We've got a customer who builds press-in and clamping stations for assembly lines, and they want an electric rod actuator to replace their air cylinders. Stroke is 200 mm, 250 mm/s, 1270 N continuous and 1910 N for short pushes, both ways. It moves up to 80 kg horizontally on the station's own guide, so the rod only has to take 100 N sideways, and only when it's in. It should come back to the same spot within 0.05 mm from the same side, the tool mustn't twist more than 1° either way, and it has to know where it is after a power cut. It runs two shifts a day indoors, IP40, and setters will jog it slowly into its ends. About 1,500 a year.

It has to drop into their existing mounts. The rod axis is 44 mm above the base, with M8 threads underneath in pairs 44 apart, at 38, 96 and 303 mm behind the front face, plus four M8 on a 60 mm square in front. The tool screws into an M16 x 2 thread, its face 37.5 mm ahead of the front face with the rod in. Leave places for ordinary 4 mm auto switches. Keep it under 600 mm long with the rod in and plugs on, 90 wide, 100 high and 7.5 kg. Their cabinet has a driver for a 400 W, 200 V three-phase servo, which limits the push to 150% of rated. The motor joint must be the usual 60 mm servo face: 50 mm pilot, four holes on a 70 mm circle, plain 14 x 30 mm shaft. They'll want to change the motor on the machine, and we want to repair everything ourselves, motor included.

We have the usual machine shop with mills, lathes, saws, grinding and a press, and printers for small runs. Outside we can get castings, forgings, extrusions, mouldings, sheet metal, rubber, plating, circuit boards, bearings and drive parts.

**Design reasoning**

**Getting 1270 N out of 400 W**

The useful power is 1270 N x 0.25 m/s = 318 W, so the whole drive may lose only a fifth of the motor's 400 W. That rules out a sliding screw. At 35% efficiency and 5 mm lead it would need 1270 x 0.005 / (2π x 0.35) = 2.9 N m, which is 900 W at 3000 rpm. I take a rolled ball screw, 20 mm across.

A 400 W servo gives 1.27 N m at 3000 rpm. On a 5 mm lead that is 250 mm/s, and at 80% efficiency for screw, bearings and seals together, 1.27 x 2π / 0.005 x 0.8 = 1277 N. A 10 mm lead would halve the force, so 5 mm needs no gearbox. The driver's 150% gives 1915 N.

The motor can sit beside the cylinder with a belt, or behind it. A 60 mm motor beside a 76 mm body makes 136 mm, and the limits are 90 and 100. It goes behind, and the length comes to 546 mm over the encoder plug.

**Keeping the rod straight and the nut from turning**

The nut travels and the screw turns. The nut is bolted into an aluminium piston, and a hollow rod screwed to the piston swallows the screw. The rod is 304 tube, 40 mm nominal over 34, ground and hard chromed. Behind the lead-in its thinnest section is 39.86 over 36.2, or 219 mm², so 1910 N gives 9 MPa. The size serves stiffness and room for the screw, not strength.

The rod runs in a 25 mm bronze bushing in front, and an acetal guide band carries the piston's rear end. With the rod in they are 256.5 mm apart. The tool face is 61 mm ahead of the bushing's middle, so 100 N there loads the bushing with 124 N. With the rod out they are only 56.5 mm apart and the tool is 261 mm ahead, so the same force would load the bushing with about 560 N. I accept that, because the station guides the load.

The nut's reaction is 1.9 N m at peak push. Guide rods outside would take it, but they need width and seals of their own. I put four keyways in the bore, on the diagonals where the profile is thickest, and press four acetal stoppers into the piston. The torque is 60 N at their radius, under 3 MPa even on one stopper. They have 0.12 mm of play in a 10.2 mm keyway, which is 0.11° each way.

The screw's tip carries a loose acetal ring in the rod's bore. Whirl isn't the reason, since a free end of 250 mm would whirl near 12,000 rpm. A rolled screw is never quite straight, and the ring limits its swing.

**Where the thrust goes**

Two 7202 angular contact bearings, back to back, hold the screw at the rear. Their outer rings stand 0.5 mm proud of the holder, so four M5 screws clamp them against the motor block. A push passes through the bearings into the block and pulls on four M8 screws in the body, 480 N each. A pull goes through the holder's 4 mm lip and the M5 screws, and seats the block harder on the body.

At each end a rubber ring waits 2 mm beyond the stroke. The front one has 1220 mm², so the peak push gives it 1.6 MPa. Behind it the rod cover rests on a retaining ring for a 68 mm bore. The cover's O-ring has to cross that ring's groove on its way in, so a 20° cone behind the groove leads it back.

**Body and end pieces**

At 1,500 a year a die-cast barrel is possible, but half a degree of draft over 324 mm is 2.8 mm a side, all to be cut out of the bore again. An extrusion is parallel from the start, and brings feet, switch grooves and screw ports with it. I use 6063-T6, broach bore and keyways to size, bore both mouths true to that, and anodise it.

Rod cover, piston and bearing holder are turned from 6061-T6, each with its two main seats cut in one chucking. The rod end is free-cutting steel, nickel plated, and no thicker than the rod, so that the cover slides on over it. The motor block is milled from plate, and the adapter is a length of hollow extrusion.

The rod displaces π/4 x 40² x 250 = 0.31 litres of air a second. A sintered breather under the body passes it, and a 3 mm hole in the piston vents the hollow rod without blowing through the nut's grease.

**A motor we can open**

A complete bought servo would bolt on, but we couldn't repair it. I buy the potted stator and the magnet rotor, and make the housing: a milled flange, a fluted extruded frame, and a rear bracket from fluted extrusion. The stator is shrunk into the frame, so those two are replaced together. The C45 shaft runs in a 6002 and a 6001 with a wave washer.

A jaw coupling with a preloaded urethane spider joins motor and screw without backlash. Its hubs clamp on plain shafts, so the motor goes in at any angle. To change it, take out the plug under the adapter, turn the hub until its clamp screw shows, loosen it, and undo four flange screws. The plug lies only 5 mm above the mounting plane. Where the station's plate covers it, the motor is drawn out with its hub, which pulls off the spider, and the new motor's hub is clamped on beforehand, 4.5 mm from the motor's face. The zero must then be set again.

The encoder reads 18 bits a turn, 0.02 µm of travel. Two latches count the turns of a magnet on the driver's battery while power is off. The board sits under a moulded PBT cover. Both plugs stand on top and point to the rear, and no cable moves in use.

**Assembly**

Piston, nut, screw, rod and bearings are built on the bench and slide into the body from the rear, where lead-ins guide band and stoppers. Then come the motor block, the rod cover and its retaining ring from the front, the coupling, the adapter and the motor.

**Check against the brief**

- Stroke 200 mm: met. 250 mm/s: met. The ball screw is ordered for 3000 rpm, since 20 mm x 3000 rpm = 60,000 is more than some rolled screws allow.
- 1270 N and 1910 N: to be tested. The calculation gives 1277 and 1915 N, but that thin margin rests on the 80%.
- 80 kg on the station's guide: met. Full speed in 0.1 s takes (80 + 140) x 2.5 = 550 N, the 140 kg being the spinning parts. 100 N sideways with the rod in: met, 0.12 MPa on the bushing, and bronze takes several.
- Twist: met, 0.11° at nominal sizes. A general ±0.2 mm on the keyway's width could use up the play, so its flanks are held to ±0.015 mm and gauged, like those of stopper and slot. That leaves 0.06 ± 0.045 mm a side, or 0.19° at most. At the tight end, 30 K of warming takes 0.013 of 0.015 mm, so the warm fit must be worked out.
- Repeatability of 0.05 mm, two-shift life, heating (about 80 W lost in screw, bearings and seals at full power, and the motor's own loss besides), IP40, the turn counter, and the encoder's link to the customer's driver, which must also hold the battery: to be tested. Drift comes first: with the rod out, 10 K in screw, piston and rod is 0.08 mm, less the body's growth, and needs working out. The customer must still give the duty cycle and encoder protocol.
- Size: met, 546 x 78 x 91 mm of 600 x 90 x 100. Mass: 7.0 kg estimated of 7.5, to be weighed.
- Mounts, M16 thread, switch grooves and servo face: met, with M8 at 38, 96 and 303 mm and on the 60 mm square, tool face at 37.5 mm, 4.3 mm grooves, 50 mm pilot and 70 mm circle.
- Motor change on the machine: met where the plug can be reached from below. Where the station's plate covers it, pushing the hub blind into the preloaded spider is to be tested.
- Own repair: met, with stator and frame as one spare, and rotor and shaft as another.
- Slow jogging into the ends: met. The rear ring has it worst, 2.1 MPa under the nut's flange, and gives about 0.5 of its 3 mm. A full-speed crash isn't covered: 80 kg at 250 mm/s brings 2.5 J, the spinning parts add more, and only 3 mm of rubber stands proud, so the driver's travel limits must rule it out.

There is no brake, and a ball screw runs backwards under load. This version mustn't hold up anything that could fall when the power goes. A clamping station can do just that with its workpiece, and a holding brake could close too late, since 0.1 mm of give, or 7° of the screw, can be enough to free a stiff clamp. So the manual demands a lock in the station that holds the workpiece without the actuator, and forbids clamping without one. Holding a clamped workpiece through a power cut is missed for now: where the lock grips and what force it must hold have to be worked out with the customer, and the model doesn't have it.

design.py (build123d, millimetres) builds the pieces and their assembly, and ends with product, the parts list, where each made piece names the folder of its shop programs. Its other words: bodies: what moves as one, the first standing still; joins: how the copies of a body hold; joints: a tree, each at 0 in the pose drawn; stops: copies that meet at the end of a range; couples: gears, screws, belts and cables; cables: drawn only; order: each copy with the way it comes from, and how far; show: about six seconds of the product at work; stands: false if it is held, hung or bolted down; mounted: what a wall, door or bench holds; carries: the load of its use; yearly: how many are made in a year; spec: the ratings, loads, sizes and flows of such a product; drives: what moves each axis; tools: tool points with their payload; unit: two parts of one bought reducer or screw; tolerances: datums, sizes and fits that matter, by piece. Part 1 of 2:

FILE: design.py
"""Electric rod actuator, size 63, with an in-line 400 W servo motor and 200 mm of stroke.

Each piece's own z runs along the actuator's axis toward the motor; its own y points up.
"""
import math

from build123d import *


# ---- Main sizes
AXIS_HEIGHT = 44
STROKE = 200
OVERRUN = 2  # from each end of the stroke to its bumper
LEAD = 5
ROD_OUT = 37.5  # tool face before the body, retracted
EDGE = 0.3  # broken edge; round the ends of body, block, adapter and flange it is cut but not drawn
LEAD_IN = 0.5
PILOT_PLAY = 0.02  # the least play of an h7 spigot in its H7 recess
DRILL_POINT = 140

# ---- Screws: ISO 4762 head diameter and key, ISO 261 pitch, tap drill, ISO 273 clearance hole, counterbore
HEAD_D = {2: 3.8, 3: 5.5, 5: 8.5, 8: 13}
HEX_KEY = {2: 1.5, 3: 2.5, 5: 4, 8: 6}
PITCH = {2: 0.4, 3: 0.5, 5: 0.8, 8: 1.25, 12: 1.75, 16: 2}
TAP_DRILL = {2: 1.6, 3: 2.5, 5: 4.2, 8: 6.8, 12: 10.2, 16: 14}
CLEAR_D = {2: 2.4, 3: 3.4, 5: 5.5, 8: 9}
SINK_D = {2: 4.2, 3: 6, 5: 9.5, 8: 13.5}
TAP_ROOM = 3  # pitches of drilled hole under a thread
M5_DEPTH, M3_DEPTH, M2_DEPTH = 12, 7, 5
M5_SHORT, M5_LONG, M8_LONG, M3_SHORT, M3_COVER, M3_TIE, M2_SHORT = 16, 40, 25, 6, 12, 60, 5
TAPPING_D, TAPPING_L, TAPPING_HEAD, TAPPING_PILOT, TAPPING_SINK_D = 2.2, 6.5, (4.2, 1.8), 1.9, 4.4  # thread-forming, for plastics

# ---- Body
BODY_L = 324
BODY_W = 76
BODY_WEB_W = 74  # across the recessed faces that carry the switch grooves
BARREL_D = 79.5
BOLT_SQUARE = 60
BOSS_R = (BODY_W - BOLT_SQUARE) / 2
END_TAP_DEPTH = 16
FOOT_W, FOOT_SPAN, FOOT_R, FOOT_ROOT_R = 15, 44, 2, 1
SWITCH_D, SWITCH_MOUTH, SWITCH_SPAN, SWITCH_OUT = 4.3, 3.1, 40, 34  # round groove for 4 mm auto switches with a rib of 2.8
BORE_D = 62
KEYWAY_W, KEYWAY_OUT, KEYWAY_R = 10.2, 33, 0.5  # the mouths clean the keyways away
BORE_LEAD_IN, FLARE_D, FLARE_OUT, FLARE_SPAN = 1, 5.6, 30.3, 8.4  # lead the guide band and the stoppers in from the rear
MOUTH_D = 68
FRONT_MOUTH_DEPTH, REAR_MOUTH_DEPTH = 15, 25
COVER_X = 5
RING_GROOVE_D, RING_GROOVE_W = 71, 2.7  # JIS B 2804, bore 68
SEAL_LEAD_ANGLE = 20  # ISO 3601-2 lead-in for the O-ring, behind the ring's groove
SEAL_LEAD_L = LEAD_IN / math.tan(math.radians(SEAL_LEAD_ANGLE))
FOOT_TAPS, FOOT_TAP_DEPTH = (38, 96, 303), 10
DOWELS, DOWEL_D, DOWEL_DEPTH = (52, 289), 6, 7
DOWEL_DRILL, DOWEL_DRILL_DEPTH = 5.8, 8
VENT_D, VENT_PITCH, VENT_DRILL, VENT_X = 9.73, 25.4 / 28, 8.8, 292  # ISO 228 G1/8
BREATHER_L, BREATHER_BORE, BREATHER_SLOT = 6, 6, 1.2

# ---- Retaining ring
RING_T, RING_BORE, RING_OFFSET = 2.5, 62, 1.2
RING_GAP, RING_LUG_W, RING_LUG_IN, RING_LUG_R = 4, 7, 28.5, 3
RING_EYE_D, RING_EYE_OUT = 2.5, 31.5

# ---- Rod and rod end
ROD_SIZE, CHROME = 40, 0.02
ROD_PLAY = 0.1  # of which the bushing takes 0.04 as it is pressed in
ROD_D = ROD_SIZE - ROD_PLAY - 2 * CHROME  # as ground
ROD_BORE = 34
ROD_THREAD, ROD_PITCH, ROD_THREAD_L = 36, 1.5, 18
ROD_CORE_D, ROD_CORE_L = 34.4, 21
ROD_PILOT_D, ROD_PILOT_L, NOSE_PILOT_L = 36.2, 3, 2.5  # keeps the rod in line with the guide band
NOSE_L, RELIEF_D, RELIEF_W, THREAD_START = 16, 33.6, 3, 1.2  # threaded spigots of rod end and piston
END_L, END_FLATS, END_FLAT_L, END_CHAMFER = 20, 36, 15.5, 2.1
END_THREAD, END_THREAD_L = 16, 21

# ---- Rod cover, with scraper, bushing, O-ring and bumper
COVER_L, COVER_D, COVER_TAIL_D = 33, MOUTH_D - 0.05, BORE_D - 1
COVER_FLANGE_L = FRONT_MOUTH_DEPTH - COVER_X
COVER_LIP_D, COVER_LIP_L = 40.5, 2
ORING_BORE, ORING_CORD = 64, 2
ORING_GROOVE_D, ORING_GROOVE_W, ORING_GROOVE_Z = 64.8, 2.5, 4
SCRAPER_D, SCRAPER_L, SCRAPER_HEEL_D, SCRAPER_LIP_D = 46, 4, 42, 39
BUSH_D, BUSH_L, BUSH_GRIP = 48, 25, 0.09
BUSH_Z = COVER_LIP_L + SCRAPER_L
# The bushing ends flush with the bumper's seat, so the whole ring is backed: 1220 mm2, or 1.6 MPa at the peak push
BUMPER_SEAT_D, BUMPER_SEAT_DEPTH = 58, COVER_L - BUSH_Z - BUSH_L
BUMPER_D, BUMPER_BORE, BUMPER_T, BUMPER_BOSS_D = 57.6, 42, 5, 41.6
BUMPER_PROUD = BUMPER_T - BUMPER_SEAT_DEPTH

# ---- Piston, stoppers, switch magnet and guide band
PISTON_D, PISTON_L, PISTON_BORE = 60, 42, 22
AIR_HOLE_D, AIR_HOLE_Z = 3, 7.5
MAGNET_SEAT_D, MAGNET_SEAT_L = 56.9, 5
MAGNET_D, MAGNET_BORE, MAGNET_L = 61, 57, 4
# With the rod out, the band is 56 behind the bushing's middle, and bears at a tilt of 1.7 mrad; the bushing's edges would at 2.5
BAND_SEAT_D, BAND_SEAT_L, BAND_L, BAND_PLAY, BAND_GAP = 54, 9.7, 9.5, 0.08, 2  # ISO 10766 housing, section 4
BAND_Z = PISTON_L - BAND_SEAT_L
MAGNET_Z = BAND_Z - MAGNET_SEAT_L
SLOT_W, SLOT_L, SLOT_IN, SLOT_Z = 10, 22, 24, 13.5
STOPPER_GRIP, STOPPER_PLAY = 0.08, 0.3  # in its slot, and to the keyway's floor
STOPPER_W, STOPPER_L = SLOT_W + STOPPER_GRIP, SLOT_L + STOPPER_GRIP
STOPPER_H = KEYWAY_OUT - STOPPER_PLAY - SLOT_IN
DIAGONALS = (45, 135, 225, 315)

# ---- Ball screw 20 x 5 with its nut, wear ring, bearings and holder
SCREW_D, JOURNAL_D, STUB_D, TIP_D = 20, 15, 12, 12
TRACK_D, TRACK_PCD, TRACK_RUN_OUT = 3.3, 20.6, 2
NUT_D, NUT_L, NUT_FLANGE_D, NUT_FLANGE_L, NUT_PCD, NUT_SINK = 34, 34, 57, 11, 45, 5.5
NUT_SEAT_DEPTH = NUT_L + 3
TIP_X, TIP_L = 4, 14
WEAR_D, WEAR_L, WEAR_PLAY, WEAR_END_PLAY = 33.6, 10, 0.1, 0.3
CLIP_GROOVE_D, CLIP_T, CLIP_D = 9, 1.1, 18.5  # DIN 6799
THRUST_BEARING = (15, 35, 11)  # 7202: bore, outside, width; the pair is ground to take its preload when its rings are clamped face to face
LOCK_NUT_D, LOCK_NUT_L, LOCK_NUT_FACE_D, LOCK_SLOT, LOCK_THREAD_L = 25, 7, 21, 4, 16
HOLDER_L, HOLDER_LIP_L, HOLDER_LIP_D, HOLDER_PCD = 25.5, 4, 29, 58

# ---- Motor block and adapter
BLOCK_W, BLOCK_CHAMFER, BLOCK_L, ADAPTER_L = 78, 7, 22, 44.5
BLOCK_RECESS, BLOCK_ROOM_D, BLOCK_ROOM_DEPTH = 3, 46, 11
BLOCK_M8_SINK, BLOCK_M5_SINK = 10, 13
ADAPTER_BORE, ADAPTER_SPIGOT_L, ADAPTER_SINK, ADAPTER_RECESS = 43, 3, 14, 3.5
ADAPTER_SCREW_AT = (14, 29)  # and at each quarter turn
ACCESS, ACCESS_L, ACCESS_DEPTH = 12, 10, 13  # screw plug underneath, on the way to the motor hub's clamp screw

# ---- Backlash-free jaw coupling with clamping hubs
HUB_D, HUB_L, JAW_BORE, JAW_L, JAWS, JAW_LEAD_IN = 40, 15, 22, 11, 3, 1
JAW_GAP, SPIDER_PRELOAD = 6, 0.2
SPIDER_L, SPIDER_CORE_D, SPIDER_BORE = 12, 21, 16
PIP_D, PIP_H, PIP_OUT = 2, 0.5, 15  # the pips space the hubs off the spider
# An M5 at 6 N m pulls 6 kN; 2 kN close the play, and the rest holds 11 N m on the smaller shaft, against 3.8 at the peak
SLIT_W, CLAMP_OUT, CLAMP_SEAT = 1.5, 12, 6.5

# ---- Motor housing: 60 mm servo frame, pilot 50, bolt circle 70, shaft 14 x 30
MOTOR_W, FLUTE_IN, FLUTE_R = 60, 19.5, 6
PILOT_D, PILOT_L, MOTOR_PCD = 50, 3, 70
PLATE_T, PLATE_R = 6, 4
LOCK_WASHER = (5.1, 8.8, 1.6)  # DIN 7980 M5: bore, outside, thickness; without its split
FLANGE_L, FRAME_L, BRACKET_L, CAP_L = 12, 36, 24, 26.5
PIN_ALONG, PIN_OUT = 15.5, 26  # cover screws on one side of each flute, tie screws on the other
SPIGOT_L, WINDING_ROOM_D, FLANGE_ROOM_Z, BRACKET_ROOM_Z = 1.5, 51, 8, 14
FLANGE_LIP_D, BRACKET_LIP_D, BRACKET_SEAT_Z = 26, 20, 23.5
CAP_PILOT_D, CAP_PILOT_L, TIE_SINK, POWER_WINDOW_DEPTH = 53.7, 2, 6, 10

# ---- Motor inside
STATOR_D, STATOR_BORE, STACK_L = 54, 32.8, 32
STATOR_GRIP = 0.09  # shrink fit H6/u6, 0.07 to 0.11, of which a rise of 80 K takes 0.05
FRAME_SPIGOT_D = STATOR_D - PILOT_PLAY / 2  # the stator widens the frame's mouths
STATOR_PIN, STATOR_PIN_Z, STATOR_GROOVE = (1.8, 3, 4), 30, (3.1, 1.2)  # ISO 8752: bore, outside, length; the groove's width and depth
TEETH, SLOT_MOUTH = 12, 1.5
WINDING_D, WINDING_BORE, WINDING_L, COIL_W = 47, 35, 3.5, 9
POTTING_D, POTTING_L = 50.6, 5  # 1.4 or more of epoxy between the coils and the housing
POST_W, POST_L, POST_TOP, POST_CONTACT_L = 11, 10, 23, 5  # the terminal post, cast in one with the potting
ROTOR_D, ROTOR_BORE, POLES, POLE_GAP, POLE_T = 32, 16, 10, 1.5, 2.5
FRONT_BEARING, REAR_BEARING = (15, 32, 9), (12, 28, 8)  # 6002, 6001
SHAFT_D, SHAFT_OUT, COLLAR_D, WAIST_D = 14, 30, 18, 15.5
TAIL_D, TAIL_L, TAIL_PLAY, TAIL_FLAT, TAIL_FLAT_L = 6, 7, 0.01, 0.5, 5
SEAT_GRIP, BOND_GAP, HUB_PLAY = 0.01, 0.05, 0.02
WAVE_D, WAVE_BORE, WAVE_GAP, WAVE_PRESS = 27, 21, 1, 0.2
LUG_D, LUG_T, LUG_W = 6, 0.8, 2
EARTH_WASHER = (3.1, 5.6, 1)  # DIN 7980 M3, without its split

# ---- Encoder
# Optical and absolute, 18 bits a turn; two latches count the turns of a magnet, on the driver's battery while the power is off
CUP_D, CUP_L, CUP_SCREW_Z = 18, 11.5, 4.5
DISC_D, DISC_BORE, DISC_T, DISC_EDGE, DISC_TRACK_R = 26, 12, 1, 0.2, 10.7
READ_HEAD_W, READ_HEAD_H = 7, 1.5  # leaves 1.5 to the disc
TARGET_D, TARGET_L, TARGET_SEAT_D = 8, 2.5, 8.1
BOARD_W, BOARD_R, BOARD_T, BOARD_HOLE_D, BOARD_SQUARE = 38, 4.5, 1.6, 3.2, 29
BOARD_PLUG_AT, BOARD_PLUG_MOUTH, BOARD_PLUG_H, BOARD_PLUG_PITCH = (5, 15.5), 2.5, 2, 1.25  # JST GH, side entry
SPACER_L, SPACER_AF, SPACER_STUD = 12, 5, 6

# ---- Encoder cover
CAP_BASE_L, CAP_ARM, CAP_CORE = 7, 12, 22.5
CAP_DRAFT, CAP_POCKET_R = 0.6, 0.8
CAP_WALL, CAP_RECESS_D, CAP_INSIDE_R, CAP_FLOOR_R = 2, 54, 1.5, 0.8
CAP_RIB_W, CAP_RIB_IN, CAP_RIB_Z = 4.4, 25, 2.5  # takes the socket's screws

# ---- Sockets and plugs: sizes across, along the axis and high
POWER_AT = (-6, 13)  # across, and from the rear bracket's front
POWER_BASE, POWER_SHELL, POWER_PAD = (24, 19, 3.5), (19, 17, 11.5), (12, 13, 1.2)
POWER_OUTLET_H, GLAND_CHAMFER = 6.5, 1.5
POWER_OUTLET = ((11, 6), (8.5, 2), (10, 9))  # neck, waist and gland nut: diameter, length
SIGNAL_AT = (8, 12.5)  # across, and from the encoder cover's front
SIGNAL_BASE, SIGNAL_SHELL, SIGNAL_PAD = (23, 21, 3.5), (15, 19, 12.5), (6, 11, 0.6)
SIGNAL_BEVEL, SIGNAL_OUTLET_H = 2.5, 5.5
SIGNAL_OUTLET = ((13, 8), (8, 5), (6.5, 11))  # barrel, cone and boot: diameter, length
SHELL_R, PAD_SLOPE = 1, 30
EAR_D, EAR_T = 4.6, 2
POWER_EARS, SIGNAL_EARS = [(0, -11.5), (0, 11.5)], [(6, -9.5), (-6, 9.5)]  # the plugs' screws: along, across

# ---- Inside the sockets and plugs
# Each plug has a block of shrouded female contacts; the power block is too wide for the encoder's well, the encoder's too thick for the other
POWER_BLOCK, POWER_TAIL, POWER_TAIL_X = (13, 4, 6.8), (16, 7, MOTOR_W / 2 - POST_TOP - EDGE), -4
SIGNAL_BLOCK, SIGNAL_TAIL = (8, 5, 4), (11, 7, CAP_WALL)
BLOCK_KEY, TAIL_R, PLUG_PLAY = 1.2, 2.7, 0.2
POWER_PIN_D, POWER_PITCH, PHASE_PIN_L, EARTH_PIN_L = 1, 3.2, 4.5, 6  # earth makes first and breaks last
SIGNAL_PIN_D, SIGNAL_PITCH, SIGNAL_PIN_L = 0.6, 2, 3.2
GASKET_W, GASKET_T, GASKET_GROOVE = 0.8, 1, (1.2, 0.8)  # squeezed by a fifth
POWER_GASKET, SIGNAL_GASKET, GASKET_R = (17.8, 16.6), (12.4, 8.4), 1.5  # along the middle
POWER_SCREW_SPAN, POWER_SCREW_X, SIGNAL_SCREW_SPAN, SOCKET_SINK = 12, 5, 14.6, 2.1
EARTH_X, EARTH_ROOM_D, EARTH_ROOM_H = 4.3, 6.4, 1.6
WIRE_D, CORE_D, CORE_BEND = 1.5, 1, 3.2

# ---- Places along the axis, rod retracted
PISTON_X = COVER_X + COVER_L + BUMPER_PROUD + OVERRUN + STROKE
ROD_X = END_L - ROD_OUT
ROD_L = PISTON_X - ROD_X
NUT_X = PISTON_X + PISTON_L
HOLDER_X = NUT_X + NUT_FLANGE_L + OVERRUN + BUMPER_PROUD
THRUST_X = HOLDER_X + HOLDER_LIP_L
LOCK_NUT_X = THRUST_X + 2 * THRUST_BEARING[2]
STUB_X = LOCK_NUT_X + LOCK_THREAD_L
SPIDER_X = STUB_X + HUB_L
MOTOR_HUB_X = SPIDER_X + SPIDER_L + 2 * PIP_H
WEAR_X = TIP_X + TIP_L - WEAR_L
CLIP_X = WEAR_X - WEAR_END_PLAY - CLIP_T
ADAPTER_X = BODY_L + BLOCK_L
MOTOR_X = ADAPTER_X + ADAPTER_L
FRAME_X = MOTOR_X + FLANGE_L
BRACKET_X = FRAME_X + FRAME_L
CAP_X = BRACKET_X + BRACKET_L
POWER_X = BRACKET_X + POWER_AT[1]
BOARD_X = CAP_X + CAP_PILOT_L + SPACER_L
ACCESS_AT = (CLAMP_OUT, -BLOCK_W / 2, MOTOR_HUB_X + HUB_L / 2 - ADAPTER_X)

# ---- Places on the motor shaft, from the motor's face
HUB_SHOULDER_Z = -PILOT_L
FRONT_BEARING_Z = FLANGE_ROOM_Z - FRONT_BEARING[2]
STACK_Z = FLANGE_L + SPIGOT_L
WAVE_Z = FLANGE_L + FRAME_L + BRACKET_SEAT_Z - WAVE_GAP
REAR_BEARING_Z = WAVE_Z - REAR_BEARING[2]
TAIL_Z = WAVE_Z + WAVE_GAP


# ---- Hole patterns
def grid(across, high):
    return [(sx * across / 2, sy * high / 2) for sx, sy in ((1, 1), (-1, 1), (-1, -1), (1, -1))]


def quarters(x, y):
    """A point and its copies at each quarter turn."""
    return [(x, y), (-y, x), (-x, -y), (y, -x)]


BODY_BOLTS = grid(BOLT_SQUARE, BOLT_SQUARE)
NUT_BOLTS = quarters(NUT_PCD / 2, 0)
HOLDER_BOLTS = quarters(HOLDER_PCD / 2, 0)
ADAPTER_BOLTS = quarters(*ADAPTER_SCREW_AT)
MOTOR_BOLTS = grid(MOTOR_PCD / math.sqrt(2), MOTOR_PCD / math.sqrt(2))
TIE_BOLTS = quarters(PIN_ALONG, PIN_OUT)
CAP_BOLTS = quarters(-PIN_ALONG, PIN_OUT)
BOARD_BOLTS = grid(BOARD_SQUARE, BOARD_SQUARE)
POWER_BOLTS = [(POWER_SCREW_X, side * POWER_SCREW_SPAN / 2) for side in (-1, 1)]
SIGNAL_BOLTS = [(side * SIGNAL_SCREW_SPAN / 2, 0) for side in (-1, 1)]
EARTH_PIN, *PHASE_PINS = [(POWER_TAIL_X, (k - 1.5) * POWER_PITCH) for k in range(4)]
SIGNAL_PINS = [((k % 2 - 0.5) * SIGNAL_PITCH, (k - 2) * SIGNAL_PITCH / 2) for k in range(5)]
ON_BASE = (Align.CENTER, Align.CENTER, Align.MIN)


# ---- Sketches and features that several pieces share
def broken(corners):
    """Corners (diameter, z) or (diameter, z, chamfer) of a turned outline, with the chamfers drawn out."""
    points = []
    for k, (d, z, *size) in enumerate(corners):
        for other in (corners[k - 1], corners[(k + 1) % len(corners)]) if size else ():
            share = size[0] / math.hypot((other[0] - d) / 2, other[1] - z)
            points.append((d + (other[0] - d) * share, z + (other[1] - z) * share))
        if not size:
            points.append((d, z))
    return points


def half_section(*corners):
    """The sketch of a turned piece, to be revolved about z."""
    with BuildSketch(Plane.XZ) as sketch:
        with BuildLine():
            Polyline([(d / 2, z) for d, z in broken(corners)], close=True)
        make_face()
    return sketch.sketch


def ring_section(bore, outside, length, edge=None):
    size = (edge,) if edge else ()
    return half_section((bore, 0, *size), (outside, 0, *size), (outside, length, *size), (bore, length, *size))


def point_length(d):
    return d / 2 / math.tan(math.radians(DRILL_POINT / 2))


def drilled_depth(size, depth):
    return depth + TAP_ROOM * PITCH[size]


def blind_hole(d, depth, drill, floor):
    """The room of a blind hole that is drilled to its floor, then tapped or reamed; from z = 0 downward."""
    with BuildPart() as hole:
        revolve(half_section((0, 0), (d, 0), (d, -depth), (drill, -depth), (drill, -floor), (0, -floor - point_length(drill))), Axis.Z)
    return hole.part


def tapped_hole(size, depth):
    return blind_hole(size, depth, TAP_DRILL[size], drilled_depth(size, depth))


def level(points, z):
    return [(x, y, z) for x, y in points]


def facing(way, *points):
    """Planes at these points, on a face that looks that way."""
    return [Plane(origin=point, z_dir=way) for point in points]


def under_socket(points):
    """Points of the power socket's foot, on the rear bracket's top face."""
    return [(POWER_AT[0] + across, MOTOR_W / 2, POWER_AT[1] + along) for along, across in points]


def body_section(stock=0):
    """The extruded profile: barrel, corner bosses, feet, switch grooves, screw ports, and the keyed bore with so much stock a side."""
    with BuildSketch() as sketch:
        Circle(BARREL_D / 2)
        with Locations((0, BODY_W / 2)):
            Rectangle(BODY_W, BARREL_D, align=(Align.CENTER, Align.MAX), mode=Mode.INTERSECT)
        RectangleRounded(BODY_WEB_W, BODY_WEB_W, (BODY_WEB_W - BOLT_SQUARE) / 2)
        with Locations(BODY_BOLTS):
            Circle(BOSS_R)
        with Locations((-FOOT_SPAN / 2, -AXIS_HEIGHT), (FOOT_SPAN / 2, -AXIS_HEIGHT)):
            RectangleRounded(FOOT_W, FOOT_W, FOOT_R, align=(Align.CENTER, Align.MIN))
        flanks = [v for v in sketch.vertices() if math.isclose(abs(abs(v.X) - FOOT_SPAN / 2), FOOT_W / 2, abs_tol=0.001)]
        fillet([v for v in flanks if 2 * FOOT_R - AXIS_HEIGHT < v.Y < 0], FOOT_ROOT_R)
        with PolarLocations(SWITCH_OUT, 3, 0, 270), GridLocations(0, SWITCH_SPAN, 1, 2):
            Circle(SWITCH_D / 2, mode=Mode.SUBTRACT)
            Rectangle(SWITCH_D, SWITCH_MOUTH, align=(Align.MIN, Align.CENTER), mode=Mode.SUBTRACT)
        Circle(BORE_D / 2 - stock, mode=Mode.SUBTRACT)
        for angle in DIAGONALS[:2]:
            RectangleRounded(2 * (KEYWAY_OUT - stock), KEYWAY_W - 2 * stock, KEYWAY_R, rotation=angle, mode=Mode.SUBTRACT)
        with Locations(BODY_BOLTS):
            Circle(TAP_DRILL[8] / 2, mode=Mode.SUBTRACT)
    return sketch.sketch


def block_section():
    with BuildSketch() as sketch:
        Rectangle(BLOCK_W, BLOCK_W)
        chamfer(sketch.vertices(), BLOCK_CHAMFER)
    return sketch.sketch


def motor_section():
    """The motor's square, with a flute at each corner for the mounting screws and their key."""
    with BuildSketch() as sketch:
        Rectangle(MOTOR_W, MOTOR_W)
        with Locations(grid(MOTOR_W, MOTOR_W)):
            RectangleRounded(MOTOR_W - 2 * FLUTE_IN, MOTOR_W - 2 * FLUTE_IN, FLUTE_R, mode=Mode.SUBTRACT)
    return sketch.sketch


def jaw_section():
    """Three jaws, the first on +x; each lies between two legs of the spider."""
    half = math.pi / JAWS / 2
    with BuildSketch() as sketch:
        with PolarLocations(JAW_GAP / 2 / math.sin(half), JAWS):
            Polygon((0, 0), (HUB_D, -HUB_D * math.tan(half)), (HUB_D, HUB_D * math.tan(half)), align=None)
        Circle(HUB_D / 2, mode=Mode.INTERSECT)
        Circle(JAW_BORE / 2, mode=Mode.SUBTRACT)
    return sketch.sketch


def cap_room_section():
    """The room in the encoder cover: a square with four arms, the upper one widened under the socket."""
    core, arm, tip = CAP_CORE - CAP_WALL, CAP_ARM - CAP_WALL, MOTOR_W / 2 - CAP_WALL
    with BuildSketch() as sketch:
        Rectangle(2 * core, 2 * core)
        Rectangle(2 * tip, 2 * arm)
        Rectangle(2 * arm, 2 * tip)
        Rectangle(FLUTE_IN - CAP_WALL - LEAD_IN, tip, align=Align.MIN)
        fillet(sketch.vertices(), CAP_INSIDE_R)
    return sketch.sketch


def keyed_section(size, play=0):
    """A rectangle with one corner cut off, which goes in one way only."""
    across, along = size[0] + play, size[1] + play
    with BuildSketch() as sketch:
        Rectangle(along, across)
        chamfer(sketch.vertices().sort_by_distance((along, across))[0], BLOCK_KEY)
    return sketch.sketch


def power_tail_section(play=0):
    with BuildSketch() as sketch:
        with Locations((POWER_TAIL_X, 0)):
            RectangleRounded(POWER_TAIL[1] + play, POWER_TAIL[0] + play, TAIL_R)
    return sketch.sketch


def stopper_section():
    with BuildSketch() as sketch:
        SlotOverall(STOPPER_L, STOPPER_W)
    return sketch.sketch


# ---- Made pieces: the cylinder
def make_body():
    with BuildPart() as body:
        extrude(body_section(), BODY_L)
        # Front mouth for the rod cover, with the retaining ring's groove; rear mouth for the bearing holder
        wide = MOUTH_D + 2 * LEAD_IN
        revolve(half_section((0, 0), (wide, 0), (MOUTH_D, LEAD_IN), (MOUTH_D, FRONT_MOUTH_DEPTH), (0, FRONT_MOUTH_DEPTH)), Axis.Z, mode=Mode.SUBTRACT)
        with Locations((0, 0, COVER_X - RING_GROOVE_W)):
            Cylinder(RING_GROOVE_D / 2, RING_GROOVE_W, align=ON_BASE, mode=Mode.SUBTRACT)
        # The O-ring springs out in that groove; a cone leads it back into the mouth
        with Locations((0, 0, COVER_X)):
            Cone(wide / 2, MOUTH_D / 2, SEAL_LEAD_L, align=ON_BASE, mode=Mode.SUBTRACT)
        floor = BODY_L - REAR_MOUTH_DEPTH
        revolve(half_section((0, BODY_L), (wide, BODY_L), (MOUTH_D, BODY_L - LEAD_IN), (MOUTH_D, floor), (0, floor)), Axis.Z, mode=Mode.SUBTRACT)
        # Lead-ins on the rear mouth's floor: a chamfer round the bore, and a countersink on each flank of each keyway
        revolve(half_section((0, floor), (BORE_D + 2 * BORE_LEAD_IN, floor), (BORE_D, floor - BORE_LEAD_IN), (0, floor - BORE_LEAD_IN)), Axis.Z, mode=Mode.SUBTRACT)
        with Locations((0, 0, floor - FLARE_D / 2)), PolarLocations(FLARE_OUT, len(DIAGONALS), DIAGONALS[0]), GridLocations(0, FLARE_SPAN, 1, 2):
            Cone(0, FLARE_D / 2, FLARE_D / 2, align=ON_BASE, mode=Mode.SUBTRACT)
        # M8 in both ends of the screw ports
        with Locations(level(BODY_BOLTS, 0) + level(BODY_BOLTS, BODY_L)):
            Hole(8 / 2, END_TAP_DEPTH)
        # Mounting threads, dowel holes and breather underneath
        with Locations(facing((0, -1, 0), *[(side * FOOT_SPAN / 2, -AXIS_HEIGHT, z) for z in FOOT_TAPS for side in (-1, 1)])):
            add(tapped_hole(8, FOOT_TAP_DEPTH), mode=Mode.SUBTRACT)
        with Locations(facing((0, -1, 0), *[(FOOT_SPAN / 2, -AXIS_HEIGHT, z) for z in DOWELS])):
            add(blind_hole(DOWEL_D, DOWEL_DEPTH, DOWEL_DRILL, DOWEL_DRILL_DEPTH), mode=Mode.SUBTRACT)
        with Locations(facing((0, -1, 0), (0, -BARREL_D / 2, VENT_X))):
            Hole(VENT_D / 2, BARREL_D - BORE_D)
    return body.part


def make_rod_cover():
    seat = COVER_L - BUMPER_SEAT_DEPTH
    with BuildPart() as cover:
        revolve(half_section(
            (COVER_LIP_D, 0, EDGE), (COVER_D, 0, EDGE), (COVER_D, COVER_FLANGE_L, LEAD_IN), (COVER_TAIL_D, COVER_FLANGE_L),
            (COVER_TAIL_D, COVER_L, LEAD_IN), (BUMPER_SEAT_D, COVER_L), (BUMPER_SEAT_D, seat), (BUSH_D, seat, LEAD_IN),
            (BUSH_D, BUSH_Z), (SCRAPER_D, BUSH_Z, EDGE), (SCRAPER_D, COVER_LIP_L), (COVER_LIP_D, COVER_LIP_L)), Axis.Z)
        # O-ring groove
        revolve(Pos(Z=ORING_GROOVE_Z) * ring_section(ORING_GROOVE_D, MOUTH_D, ORING_GROOVE_W), Axis.Z, mode=Mode.SUBTRACT)
    return cover.part


def make_bushing():
    with BuildPart() as bushing:
        revolve(ring_section(ROD_SIZE, BUSH_D + BUSH_GRIP, BUSH_L, LEAD_IN), Axis.Z)
    return bushing.part


def make_bumper():
    with BuildPart() as bumper:
        with BuildSketch():
            Circle(BUMPER_D / 2)
            Circle(BUMPER_BORE / 2, mode=Mode.SUBTRACT)
        extrude(amount=BUMPER_T)
    return bumper.part


def make_piston_rod():
    with BuildPart() as rod:
        revolve(half_section((ROD_BORE, 0), (ROD_D, 0, EDGE), (ROD_D, ROD_L, EDGE), (ROD_BORE, ROD_L)), Axis.Z)
        # The same pilot and thread in both ends
        thread = half_section((0, 0), (ROD_PILOT_D + 2 * EDGE, 0), (ROD_PILOT_D, EDGE), (ROD_PILOT_D, ROD_PILOT_L), (ROD_THREAD, ROD_PILOT_L),
                              (ROD_THREAD, ROD_THREAD_L), (ROD_CORE_D, ROD_THREAD_L), (ROD_CORE_D, ROD_CORE_L), (0, ROD_CORE_L))
        for end in (Location(), Location((0, 0, ROD_L), (180, 0, 0))):
            revolve(end * thread, Axis.Z, mode=Mode.SUBTRACT)
    return rod.part


def make_rod_end():
    tip = END_L + NOSE_L
    with BuildPart() as end:
        revolve(half_section(
            (0, 0), (ROD_D, 0, END_CHAMFER), (ROD_D, END_L, EDGE), (RELIEF_D, END_L), (RELIEF_D, END_L + RELIEF_W),
            (ROD_THREAD, END_L + RELIEF_W), (ROD_THREAD, tip, THREAD_START), (0, tip)), Axis.Z)
        # Four spanner flats
        with PolarLocations(END_FLATS / 2, 4):
            Box(ROD_SIZE - END_FLATS, ROD_SIZE, END_FLAT_L, align=(Align.MIN, Align.CENTER, Align.MIN), mode=Mode.SUBTRACT)
        with Locations(facing((0, 0, -1), (0, 0, 0))):
            add(tapped_hole(END_THREAD, END_THREAD_L), mode=Mode.SUBTRACT)
    return end.part


def make_piston():
    floor, pilot, relief = PISTON_L - NUT_SEAT_DEPTH, ROD_PILOT_D - PILOT_PLAY, -NOSE_PILOT_L - RELIEF_W
    with BuildPart() as piston:
        revolve(half_section(
            (PISTON_BORE, -NOSE_L), (ROD_THREAD, -NOSE_L, THREAD_START), (ROD_THREAD, relief), (RELIEF_D, relief),
            (RELIEF_D, -NOSE_PILOT_L), (pilot, -NOSE_PILOT_L), (pilot, 0),
            (PISTON_D, 0, LEAD_IN), (PISTON_D, MAGNET_Z, EDGE), (MAGNET_SEAT_D, MAGNET_Z), (MAGNET_SEAT_D, BAND_Z, EDGE), (BAND_SEAT_D, BAND_Z),
            (BAND_SEAT_D, PISTON_L, LEAD_IN), (NUT_D, PISTON_L, LEAD_IN), (NUT_D, floor), (PISTON_BORE, floor)), Axis.Z)
        # Closed slots for the rotation stoppers
        with BuildSketch(*[Plane.YZ.rotated((0, 0, angle)).offset(SLOT_IN) for angle in range(0, 360, 90)]):
            with Locations((0, SLOT_Z)):
                SlotOverall(SLOT_L, SLOT_W, rotation=90)
        extrude(amount=STOPPER_H, mode=Mode.SUBTRACT)
        with Locations(level(NUT_BOLTS, PISTON_L)):
            add(tapped_hole(5, M5_DEPTH), mode=Mode.SUBTRACT)
        # The rod breathes here, and not through the nut's grease
        with Locations(Pos(Z=AIR_HOLE_Z)), Locations(Plane.YZ.rotated((0, 0, DIAGONALS[0])).offset(PISTON_D / 2)):
            Hole(AIR_HOLE_D / 2, PISTON_D / 2)
    return piston.part


def make_rotation_stopper():
    """A key whose round nose finds the keyway. Its z points away from the actuator's axis, its x along it."""
    with BuildPart() as stopper:
        extrude(stopper_section(), STOPPER_H)
        chamfer(stopper.edges().filter_by(Plane.XY), EDGE)
    return stopper.part


def make_wear_ring():
    with BuildPart() as ring:
        revolve(ring_section(TIP_D, WEAR_D, WEAR_L, LEAD_IN), Axis.Z)
    return ring.part


def make_bearing_holder():
    outside, seat = MOUTH_D - PILOT_PLAY, THRUST_BEARING[1]
    with BuildPart() as holder:
        revolve(half_section(
            (BUMPER_BOSS_D, 0, EDGE), (BUMPER_BOSS_D, BUMPER_SEAT_DEPTH), (outside, BUMPER_SEAT_DEPTH, LEAD_IN), (outside, HOLDER_L, LEAD_IN),
            (seat, HOLDER_L, LEAD_IN), (seat, HOLDER_LIP_L), (HOLDER_LIP_D, HOLDER_LIP_L), (HOLDER_LIP_D, 0)), Axis.Z)
        with Locations(level(HOLDER_BOLTS, HOLDER_L)):
            add(tapped_hole(5, M5_DEPTH), mode=Mode.SUBTRACT)
    return holder.part


def recess_section(d, face, floor):
    """A round recess from a face down to its floor, with a lead-in."""
    inward = math.copysign(LEAD_IN, floor - face)
    return half_section((0, face), (d + 2 * LEAD_IN, face), (d, face + inward), (d, floor), (0, floor))


def spigot_section(d, face, tip):
    return half_section((0, face), (d, face), (d, tip, EDGE), (0, tip))


def make_motor_block():
    with BuildPart() as block:
        extrude(block_section(), BLOCK_L)
        # Pilot on the bearing holder, whose floor clamps the outer rings; room for the coupling, which pilots the adapter
        revolve(recess_section(MOUTH_D, 0, BLOCK_RECESS), Axis.Z, mode=Mode.SUBTRACT)
        revolve(recess_section(BLOCK_ROOM_D, BLOCK_L, BLOCK_L - BLOCK_ROOM_DEPTH), Axis.Z, mode=Mode.SUBTRACT)
        Hole(HOLDER_LIP_D / 2)
        with Locations(level(BODY_BOLTS, BLOCK_L)):
            CounterBoreHole(CLEAR_D[8] / 2, SINK_D[8] / 2, BLOCK_M8_SINK)
        with Locations(level(HOLDER_BOLTS, BLOCK_L)):
            CounterBoreHole(CLEAR_D[5] / 2, SINK_D[5] / 2, BLOCK_M5_SINK)
        with Locations(level(ADAPTER_BOLTS, BLOCK_L)):
            add(tapped_hole(5, M5_DEPTH), mode=Mode.SUBTRACT)
    return block.part


def make_motor_adapter():
    with BuildPart() as adapter:
        extrude(block_section(), ADAPTER_L)
        revolve(spigot_section(BLOCK_ROOM_D - PILOT_PLAY, 0, -ADAPTER_SPIGOT_L), Axis.Z)
        revolve(recess_section(PILOT_D, ADAPTER_L, ADAPTER_L - ADAPTER_RECESS), Axis.Z, mode=Mode.SUBTRACT)
        Hole(ADAPTER_BORE / 2)
        with Locations(level(ADAPTER_BOLTS, ADAPTER_L)):
            CounterBoreHole(CLEAR_D[5] / 2, SINK_D[5] / 2, ADAPTER_SINK)
        with Locations(level(MOTOR_BOLTS, ADAPTER_L)):
            add(tapped_hole(5, M5_DEPTH), mode=Mode.SUBTRACT)
        with Locations(facing((0, -1, 0), ACCESS_AT)):
            CounterBoreHole(TAP_DRILL[ACCESS] / 2, ACCESS / 2, ACCESS_DEPTH, BLOCK_W / 2)
    return adapter.part


def coupling_hub(bore):
    """The jaws stand on z = 0; the slit lies on -x, between two of them, and the clamp screw crosses it from -y."""
    with BuildPart() as hub:
        revolve(half_section((bore, 0), (bore, -HUB_L, LEAD_IN), (HUB_D, -HUB_L, LEAD_IN), (HUB_D, 0)), Axis.Z)
        extrude(jaw_section(), JAW_L, dir=(0, 0, 1))
        chamfer(hub.edges().group_by(Axis.Z)[-1].filter_by(GeomType.LINE), JAW_LEAD_IN)
        Box(HUB_D, SLIT_W, HUB_L, align=(Align.MAX, Align.CENTER, Align.MAX), mode=Mode.SUBTRACT)
        with Locations(facing((0, -1, 0), (-CLAMP_OUT, -HUB_D / 2, -HUB_L / 2))):
            CounterBoreHole(CLEAR_D[5] / 2, SINK_D[5] / 2, HUB_D / 2 - CLAMP_SEAT, HUB_D / 2)
            Hole(5 / 2, HUB_D)
    return hub.part


def make_screw_hub():
    return coupling_hub(STUB_D)


def make_motor_hub():
    return coupling_hub(SHAFT_D)


# ---- Made pieces: the motor
def plate_section():
    with BuildSketch() as sketch:
        RectangleRounded(MOTOR_W, MOTOR_W, PLATE_R)
    return sketch.sketch


def make_motor_flange():
    with BuildPart() as flange:
        extrude(plate_section(), PLATE_T)
        extrude(motor_section(), FLANGE_L)
        revolve(spigot_section(PILOT_D - PILOT_PLAY, 0, -PILOT_L), Axis.Z)
        revolve(spigot_section(FRAME_SPIGOT_D, FLANGE_L, FLANGE_L + SPIGOT_L), Axis.Z)
        # Room for the winding, and the front bearing's seat
        with Locations((0, 0, FLANGE_ROOM_Z)):
            Cylinder(WINDING_ROOM_D / 2, FLANGE_L, align=ON_BASE, mode=Mode.SUBTRACT)
        revolve(recess_section(FRONT_BEARING[1], FLANGE_ROOM_Z, FRONT_BEARING_Z), Axis.Z, mode=Mode.SUBTRACT)
        Hole(FLANGE_LIP_D / 2)
        with Locations(MOTOR_BOLTS):
            Hole(CLEAR_D[5] / 2)
        with Locations(level(TIE_BOLTS, FLANGE_L)):
            add(tapped_hole(3, M3_DEPTH), mode=Mode.SUBTRACT)
    return flange.part


def make_motor_frame():
    with BuildPart() as frame:
        extrude(motor_section(), FRAME_L)
        for face in (0, FRAME_L):
            revolve(recess_section(STATOR_D, face, FRAME_L / 2), Axis.Z, mode=Mode.SUBTRACT)
        with Locations(TIE_BOLTS):
            Hole(CLEAR_D[3] / 2)
        # The pin that clocks and keys the stator
        with Locations(facing((0, -1, 0), (0, -MOTOR_W / 2, STATOR_PIN_Z))):
            Hole(STATOR_PIN[1] / 2, STATOR_PIN[2])
    return frame.part


def power_window_section():
    return Plane(origin=under_socket([(0, 0)])[0], x_dir=(0, 0, 1), z_dir=(0, 1, 0)) * power_tail_section(PLUG_PLAY)


def make_rear_bracket():
    with BuildPart() as bracket:
        extrude(motor_section(), BRACKET_L)
        revolve(spigot_section(FRAME_SPIGOT_D, 0, -SPIGOT_L), Axis.Z)
        revolve(spigot_section(CAP_PILOT_D, BRACKET_L, BRACKET_L + CAP_PILOT_L), Axis.Z)
        # Room for the winding and its leads, and the rear bearing's seat
        with Locations((0, 0, -SPIGOT_L)):
            Cylinder(WINDING_ROOM_D / 2, SPIGOT_L + BRACKET_ROOM_Z, align=ON_BASE, mode=Mode.SUBTRACT)
        revolve(recess_section(REAR_BEARING[1], BRACKET_ROOM_Z, BRACKET_SEAT_Z), Axis.Z, mode=Mode.SUBTRACT)
        Hole(BRACKET_LIP_D / 2)
        with Locations(level(TIE_BOLTS, BRACKET_L)):
            CounterBoreHole(CLEAR_D[3] / 2, SINK_D[3] / 2, TIE_SINK)
        # Threads for the cover and the board's spacers
        with Locations(level(CAP_BOLTS, BRACKET_L) + level(BOARD_BOLTS, BRACKET_L + CAP_PILOT_L)):
            add(tapped_hole(3, M3_DEPTH), mode=Mode.SUBTRACT)
        # The power socket's way down to the stator's terminal post, its threads, and the earth screw's
        extrude(power_window_section(), -POWER_WINDOW_DEPTH, mode=Mode.SUBTRACT)
        with Locations(facing((0, 1, 0), *under_socket(POWER_BOLTS))):
            add(tapped_hole(2, M2_DEPTH), mode=Mode.SUBTRACT)
        with Locations(facing((0, 1, 0), *under_socket([(EARTH_X, 0)]))):
            add(tapped_hole(3, M3_DEPTH), mode=Mode.SUBTRACT)
    return bracket.part


SHAFT_END_D = SHAFT_D - HUB_PLAY
FRONT_SEAT_D, REAR_SEAT_D = FRONT_BEARING[0] + SEAT_GRIP, REAR_BEARING[0] + SEAT_GRIP
ROTOR_SEAT_D, TAIL_SEAT_D = ROTOR_BORE - BOND_GAP, TAIL_D - TAIL_PLAY


def make_motor_shaft():
    with BuildPart() as shaft:
        revolve(half_section(
            (0, -SHAFT_OUT), (SHAFT_END_D, -SHAFT_OUT, LEAD_IN), (SHAFT_END_D, HUB_SHOULDER_Z), (FRONT_SEAT_D, HUB_SHOULDER_Z, EDGE),
            (FRONT_SEAT_D, FLANGE_ROOM_Z), (COLLAR_D, FLANGE_ROOM_Z), (COLLAR_D, STACK_Z), (ROTOR_SEAT_D, STACK_Z),
            (ROTOR_SEAT_D, STACK_Z + STACK_L), (WAIST_D, STACK_Z + STACK_L + 2 * LEAD_IN), (WAIST_D, REAR_BEARING_Z), (REAR_SEAT_D, REAR_BEARING_Z),
            (REAR_SEAT_D, TAIL_Z, LEAD_IN), (TAIL_SEAT_D, TAIL_Z), (TAIL_SEAT_D, TAIL_Z + TAIL_L, LEAD_IN), (0, TAIL_Z + TAIL_L)), Axis.Z)
        # Flat for the magnet holder's set screw
        with Locations((TAIL_D / 2 - TAIL_FLAT, 0, TAIL_Z + TAIL_L)):
            Box(TAIL_D, TAIL_D, TAIL_FLAT_L, align=(Align.MIN, Align.CENTER, Align.MAX), mode=Mode.SUBTRACT)
    return shaft.part


def make_magnet_holder():
    """The encoder's hub: the code disc lies on its shoulder, the turn counter's magnet in its end."""
    floor, shoulder, pilot = CUP_L - TARGET_L, CUP_L - DISC_T, DISC_BORE - BOND_GAP
    with BuildPart() as holder:
        revolve(half_section(
            (TAIL_D, 0, EDGE), (CUP_D, 0, EDGE), (CUP_D, shoulder, EDGE), (pilot, shoulder), (pilot, CUP_L, EDGE),
            (TARGET_SEAT_D, CUP_L, EDGE), (TARGET_SEAT_D, floor), (TAIL_D, floor)), Axis.Z)
        with Locations(facing((1, 0, 0), (CUP_D / 2, 0, CUP_SCREW_Z))):
            Hole(3 / 2, CUP_D / 2)
    return holder.part


def make_encoder_board():
    with BuildPart() as board:
        with BuildSketch():
            RectangleRounded(BOARD_W, BOARD_W, BOARD_R)
            with Locations(BOARD_BOLTS):
                Circle(BOARD_HOLE_D / 2, mode=Mode.SUBTRACT)
        extrude(amount=BOARD_T)
    return board.part


def cap_skin():
    """The encoder cover's outside: the motor's section, with a screw pocket on each side of each flute but under the socket."""
    middle = (CAP_ARM + MOTOR_W / 4, CAP_CORE + MOTOR_W / 4)
    with BuildPart() as skin:
        extrude(motor_section(), CAP_L, taper=CAP_DRAFT)
        for places in (quarters(*middle)[1:], quarters(*reversed(middle))):
            with BuildSketch(Plane.XY.offset(CAP_L)):
                with Locations(places):
                    RectangleRounded(MOTOR_W / 2, MOTOR_W / 2, CAP_POCKET_R)
            extrude(amount=CAP_BASE_L - CAP_L, taper=CAP_DRAFT, mode=Mode.SUBTRACT)
    return skin.part


def cap_room():
    """The encoder cover's inside, with the recess for the bracket's pilot and the screw holes."""
    with BuildPart() as room:
        extrude(cap_room_section(), CAP_L - CAP_WALL, taper=CAP_DRAFT)
        fillet(room.edges().group_by(Axis.Z)[-1], CAP_FLOOR_R)
        with BuildSketch():
            Circle(CAP_RECESS_D / 2)
        extrude(amount=CAP_BASE_L - CAP_WALL, taper=CAP_DRAFT)
        # The lobes that take no screw are cored out
        with BuildSketch():
            with PolarLocations(0, 3, 90, 270):
                RectangleRounded(FLUTE_IN - CAP_WALL, MOTOR_W / 2 - CAP_WALL, CAP_INSIDE_R, align=Align.MIN)
        extrude(amount=CAP_BASE_L - CAP_WALL, taper=CAP_DRAFT)
        # A rib stays under the socket
        with BuildSketch(Plane.XY.offset(CAP_RIB_Z)):
            with Locations((SIGNAL_AT[0], CAP_RIB_IN)):
                RectangleRounded(CAP_RIB_W, MOTOR_W / 2 - CAP_RIB_IN, CAP_FLOOR_R, align=(Align.CENTER, Align.MIN))
        extrude(amount=CAP_L, taper=-CAP_DRAFT, mode=Mode.SUBTRACT)
        with Locations(CAP_BOLTS):
            Cylinder(CLEAR_D[3] / 2, CAP_BASE_L, align=ON_BASE)
    return room.part


def window_section():
    """The encoder socket's keyed window and the pilots of its two screws."""
    with BuildSketch(Plane.ZX.offset(CAP_CORE)) as sketch:
        with Locations(SIGNAL_AT[::-1]):
            add(keyed_section(SIGNAL_TAIL, PLUG_PLAY))
            with Locations(SIGNAL_BOLTS):
                Circle(TAPPING_PILOT / 2)
    return sketch.sketch


def make_encoder_cover():
    with BuildPart() as cover:
        add(cap_skin())
        add(cap_room(), mode=Mode.SUBTRACT)
        extrude(window_section(), MOTOR_W / 2, mode=Mode.SUBTRACT)
    return cover.part


# ---- Bought pieces
def make_cap_screw(size, length):
    with BuildPart() as screw:
        revolve(half_section((0, -length), (size, -length, size / 10), (size, 0), (HEAD_D[size], 0), (HEAD_D[size], size, size / 10), (0, size)), Axis.Z)
        with BuildSketch(Plane.XY.offset(size)):
            RegularPolygon(HEX_KEY[size] / 2, 6, major_radius=False)
        extrude(amount=-0.55 * size, mode=Mode.SUBTRACT)
    return screw.part


def make_set_screw(size, length):
    with BuildPart() as screw:
        revolve(half_section((0, -length), (size, -length, LEAD_IN), (size, 0), (0, 0)), Axis.Z)
        with BuildSketch():
            RegularPolygon(size / 4, 6, major_radius=False)
        extrude(amount=-0.4 * length, mode=Mode.SUBTRACT)
    return screw.part


def make_tapping_screw():
    head, high = TAPPING_HEAD
    with BuildPart() as screw:
        revolve(half_section((0, -TAPPING_L), (LEAD_IN, -TAPPING_L), (TAPPING_D, high - TAPPING_L), (TAPPING_D, 0), (head, 0),
                             (head, high, LEAD_IN), (0, high)), Axis.Z)
        with Locations((0, 0, high)), PolarLocations(0, 2, 0, 180):
            Box(TAPPING_D, LEAD_IN, high, mode=Mode.SUBTRACT)
    return screw.part


def make_ring(bore, outside, length, edge=None):
    with BuildPart() as ring:
        revolve(ring_section(bore, outside, length, edge), Axis.Z)
    return ring.part


def make_bearing(bore, outside, width):
    """The inner ring, and the outer ring with balls and shields."""
    between = bore + 0.32 * (outside - bore)
    return make_ring(bore, between, width, EDGE), make_ring(between + 2 * EDGE, outside, width, EDGE)


def make_retaining_ring():
    with BuildPart() as ring:
        with BuildSketch():
            Circle(RING_GROOVE_D / 2)
            with Locations((0, -RING_OFFSET)):
                Circle(RING_BORE / 2, mode=Mode.SUBTRACT)
            with Locations((0, -RING_LUG_IN)), GridLocations(RING_GAP + RING_LUG_W, 0, 2, 1):
                RectangleRounded(RING_LUG_W, 2 * RING_LUG_W, RING_LUG_R, align=(Align.CENTER, Align.MAX))
            Circle(RING_GROOVE_D / 2, mode=Mode.INTERSECT)
            Rectangle(RING_GAP, RING_GROOVE_D, align=(Align.CENTER, Align.MAX), mode=Mode.SUBTRACT)
            with Locations((0, -RING_EYE_OUT)), GridLocations(RING_GAP + RING_LUG_W, 0, 2, 1):
                Circle(RING_EYE_D / 2, mode=Mode.SUBTRACT)
        extrude(amount=RING_T)
    return ring.part


def make_breather():
    floor = BREATHER_L / 2
    with BuildPart() as plug:
        revolve(half_section((0, 0), (VENT_D, 0, EDGE), (VENT_D, BREATHER_L, LEAD_IN), (BREATHER_BORE, BREATHER_L), (BREATHER_BORE, floor), (0, floor)), Axis.Z)
        Box(VENT_D, BREATHER_SLOT, BREATHER_SLOT, align=ON_BASE, mode=Mode.SUBTRACT)
    return plug.part


def make_o_ring():
    with BuildPart() as ring:
        Torus((ORING_BORE + ORING_CORD) / 2, ORING_CORD / 2)
    return ring.part


def make_scraper():
    with BuildPart() as scraper:
        revolve(half_section((SCRAPER_HEEL_D, 0), (SCRAPER_D, 0, EDGE), (SCRAPER_D, SCRAPER_L), (SCRAPER_HEEL_D, SCRAPER_L),
                             (SCRAPER_LIP_D, 2 * LEAD_IN), (SCRAPER_LIP_D, LEAD_IN)), Axis.Z)
    return scraper.part


def make_guide_band():
    """Cut through on top, where its gap takes up its growth in the heat."""
    with BuildPart() as band:
        outside = BORE_D - BAND_PLAY
        revolve(half_section((BAND_SEAT_D, 0, EDGE), (outside, 0, LEAD_IN), (outside, BAND_L, LEAD_IN), (BAND_SEAT_D, BAND_L, EDGE)), Axis.Z)
        Box(BAND_GAP, BORE_D, BAND_L, align=(Align.CENTER, Align.MIN, Align.MIN), mode=Mode.SUBTRACT)
    return band.part


def make_ball_screw():
    """Drawn where it lies along the axis, with its right-hand ball track, which runs out at the tip."""
    tip, stub, start = TIP_D - WEAR_PLAY, STUB_D - HUB_PLAY, TIP_X + TIP_L
    with BuildPart() as screw:
        revolve(half_section(
            (0, TIP_X), (tip, TIP_X, LEAD_IN), (tip, start), (SCREW_D, start, LEAD_IN), (SCREW_D, THRUST_X), (JOURNAL_D, THRUST_X),
            (JOURNAL_D, STUB_X, LEAD_IN), (stub, STUB_X), (stub, SPIDER_X, LEAD_IN), (0, SPIDER_X)), Axis.Z)
        revolve(Pos(Z=CLIP_X) * ring_section(CLIP_GROOVE_D, TIP_D, CLIP_T + 0.05), Axis.Z, mode=Mode.SUBTRACT)
        with BuildLine():
            Helix(LEAD, LEAD, TRACK_PCD / 2)
        with BuildSketch(Plane.XZ):
            with Locations((TRACK_PCD / 2, 0)):
                Circle(TRACK_D / 2)
        turn = sweep(is_frenet=True, mode=Mode.PRIVATE)
        with Locations([(0, 0, z) for z in range(start - TRACK_RUN_OUT, HOLDER_X, LEAD)]):
            add(turn, mode=Mode.SUBTRACT)
    return screw.part


def make_ball_nut():
    bore, seat = SCREW_D + 0.1, NUT_D - PILOT_PLAY
    with BuildPart() as nut:
        revolve(half_section((bore, -NUT_L), (seat, -NUT_L, LEAD_IN), (seat, 0), (NUT_FLANGE_D, 0), (NUT_FLANGE_D, NUT_FLANGE_L, EDGE), (bore, NUT_FLANGE_L)), Axis.Z)
        with Locations(level(NUT_BOLTS, NUT_FLANGE_L)):
            CounterBoreHole(CLEAR_D[5] / 2, SINK_D[5] / 2, NUT_SINK)
    return nut.part


def make_e_clip():
    with BuildPart() as clip:
        with BuildSketch():
            Circle(CLIP_D / 2)
            Circle(CLIP_GROOVE_D / 2, mode=Mode.SUBTRACT)
            Rectangle(CLIP_D, 0.85 * CLIP_GROOVE_D, align=(Align.MIN, Align.CENTER), mode=Mode.SUBTRACT)
        extrude(amount=CLIP_T)
    return clip.part


def make_lock_nut():
    with BuildPart() as nut:
        revolve(half_section((JOURNAL_D, 0), (LOCK_NUT_FACE_D, 0), (LOCK_NUT_D, 2 * LEAD_IN), (LOCK_NUT_D, LOCK_NUT_L, EDGE), (JOURNAL_D, LOCK_NUT_L)), Axis.Z)
        with PolarLocations(LOCK_NUT_D / 2, 4):
            Box(LOCK_SLOT - LEAD_IN, LOCK_SLOT, LOCK_NUT_L, align=ON_BASE, mode=Mode.SUBTRACT)
    return nut.part

def make_spider():
    """Its legs are wider than the gaps between the jaws, and bevelled at both ends."""
    with BuildPart() as spider:
        with BuildSketch(Plane.YZ) as leg_section:
            Rectangle(JAW_GAP + SPIDER_PRELOAD, SPIDER_L, align=(Align.CENTER, Align.MIN))
            chamfer(leg_section.vertices(), JAW_LEAD_IN)
        leg = extrude(amount=HUB_D / 2, mode=Mode.PRIVATE)
        with PolarLocations(0, 2 * JAWS, 90 / JAWS):
            add(leg)
        Cylinder(SPIDER_CORE_D / 2, SPIDER_L, align=ON_BASE)
        revolve(ring_section(SPIDER_BORE, HUB_D - 2 * EDGE, SPIDER_L), Axis.Z, mode=Mode.INTERSECT)
        with Locations((0, 0, SPIDER_L / 2)), PolarLocations(PIP_OUT, 2 * JAWS, 90 / JAWS):
            Cylinder(PIP_D / 2, SPIDER_L + 2 * PIP_H)
    return spider.part


def make_stator():
    outside = STATOR_D + STATOR_GRIP
    with BuildPart() as stator:
        revolve(half_section((STATOR_BORE, 0), (outside, 0, EDGE), (outside, STACK_L, EDGE), (STATOR_BORE, STACK_L)), Axis.Z)
        with PolarLocations(STATOR_BORE / 2, TEETH):
            Box(WINDING_BORE - STATOR_BORE, SLOT_MOUTH, STACK_L, align=ON_BASE, mode=Mode.SUBTRACT)
        with Locations((0, -STATOR_D / 2)):
            Box(STATOR_GROOVE[0], 2 * STATOR_GROOVE[1], STACK_L, align=ON_BASE, mode=Mode.SUBTRACT)
        # A coil on each tooth
        with BuildSketch(Plane.YZ.offset(WINDING_BORE / 2)):
            with Locations((0, STACK_L / 2)):
                RectangleRounded(COIL_W, STACK_L + 2 * WINDING_L, WINDING_L / 2)
        coil = extrude(amount=(WINDING_D - WINDING_BORE) / 2, mode=Mode.PRIVATE)
        with PolarLocations(0, TEETH, 180 / TEETH):
            add(coil)
    return stator.part


# The terminal post's three floating spring contacts, from the stack's front; only their rooms are drawn
POST_CONTACTS = [(across, POST_TOP, FRAME_L - SPIGOT_L + z) for across, _, z in under_socket(PHASE_PINS)]
PHASE_LEAD_UP = POST_TOP - POST_CONTACT_L + WIRE_D


def make_stator_potting():
    """The epoxy round the coils, through the slots and round the phase leads, which end in the terminal post."""
    with BuildPart() as potting:
        with Locations((POST_CONTACTS[1][0], POST_TOP, STACK_L)):
            Box(POST_W, POST_TOP / 2, POTTING_L + POST_L, align=(Align.CENTER, Align.MAX, Align.MIN))
        with Locations((0, 0, STACK_L / 2)):
            Cylinder(POTTING_D / 2, STACK_L + 2 * POTTING_L)
        Hole(STATOR_BORE / 2 + EDGE)
        add(make_stator(), mode=Mode.SUBTRACT)
        for across, top, z in POST_CONTACTS:
            with Locations(facing((0, 1, 0), (across, top, z))):
                CounterSinkHole(POWER_PIN_D / 2 + PLUG_PLAY, POWER_PIN_D + PLUG_PLAY, POST_CONTACT_L)
            with Locations((across, PHASE_LEAD_UP, STACK_L + WINDING_L)):
                Cylinder(WIRE_D / 2, z - STACK_L - WINDING_L, align=ON_BASE, mode=Mode.SUBTRACT)
    return potting.part


def make_rotor():
    with BuildPart() as rotor:
        revolve(ring_section(ROTOR_BORE, ROTOR_D, STACK_L, LEAD_IN), Axis.Z)
        # The gaps between the magnets
        with PolarLocations(ROTOR_D / 2, POLES):
            Box(2 * POLE_T, POLE_GAP, STACK_L, align=ON_BASE, mode=Mode.SUBTRACT)
    return rotor.part


def make_encoder_magnet():
    with BuildPart() as magnet:
        Cylinder(TARGET_D / 2, TARGET_L, align=ON_BASE)
    return magnet.part


def make_spacer():
    with BuildPart() as spacer:
        with BuildSketch():
            RegularPolygon(SPACER_AF / 2, 6, major_radius=False)
        extrude(amount=SPACER_L)
        with Locations((0, 0, -SPACER_STUD)):
            Cylinder(3 / 2, SPACER_STUD, align=ON_BASE)
        with Locations((0, 0, SPACER_L)):
            Hole(3 / 2, SPACER_STUD)
    return spacer.part


# Sockets and plugs stand on their own z = 0; their x runs along the actuator's axis, toward the rear.
def gasket_section(size, width):
    across, along = size
    with BuildSketch() as sketch:
        RectangleRounded(along + width, across + width, GASKET_R + width / 2)
        RectangleRounded(along - width, across - width, GASKET_R - width / 2, mode=Mode.SUBTRACT)
    return sketch.sketch


def make_gasket(size):
    with BuildPart() as gasket:
        extrude(gasket_section(size, GASKET_W), GASKET_T)
    return gasket.part


def flange_section(size, ears):
    with BuildSketch() as sketch:
        RectangleRounded(size[1], size[0], SHELL_R)
        with Locations(ears):
            Circle(EAR_D / 2)
    return sketch.sketch


def socket_flange(size, ears, gasket):
    """With a gasket's groove in each face, and brass M2 inserts for the plug's screws."""
    wide, deep = GASKET_GROOVE
    with BuildPart() as flange:
        extrude(flange_section(size, ears), size[2])
        for z in (0, size[2] - deep):
            extrude(Pos(Z=z) * gasket_section(gasket, wide), deep, mode=Mode.SUBTRACT)
        with Locations(ears):
            Hole(2 / 2)
    return flange.part


def outlet_plane(shell, height):
    return Plane(origin=(shell[1] / 2, 0, height), x_dir=(0, 1, 0), z_dir=(1, 0, 0))


POWER_FLOOR, SIGNAL_FLOOR = POWER_BASE[2] - POWER_BLOCK[2] - PLUG_PLAY, SIGNAL_BASE[2] - SIGNAL_BLOCK[2] - PLUG_PLAY
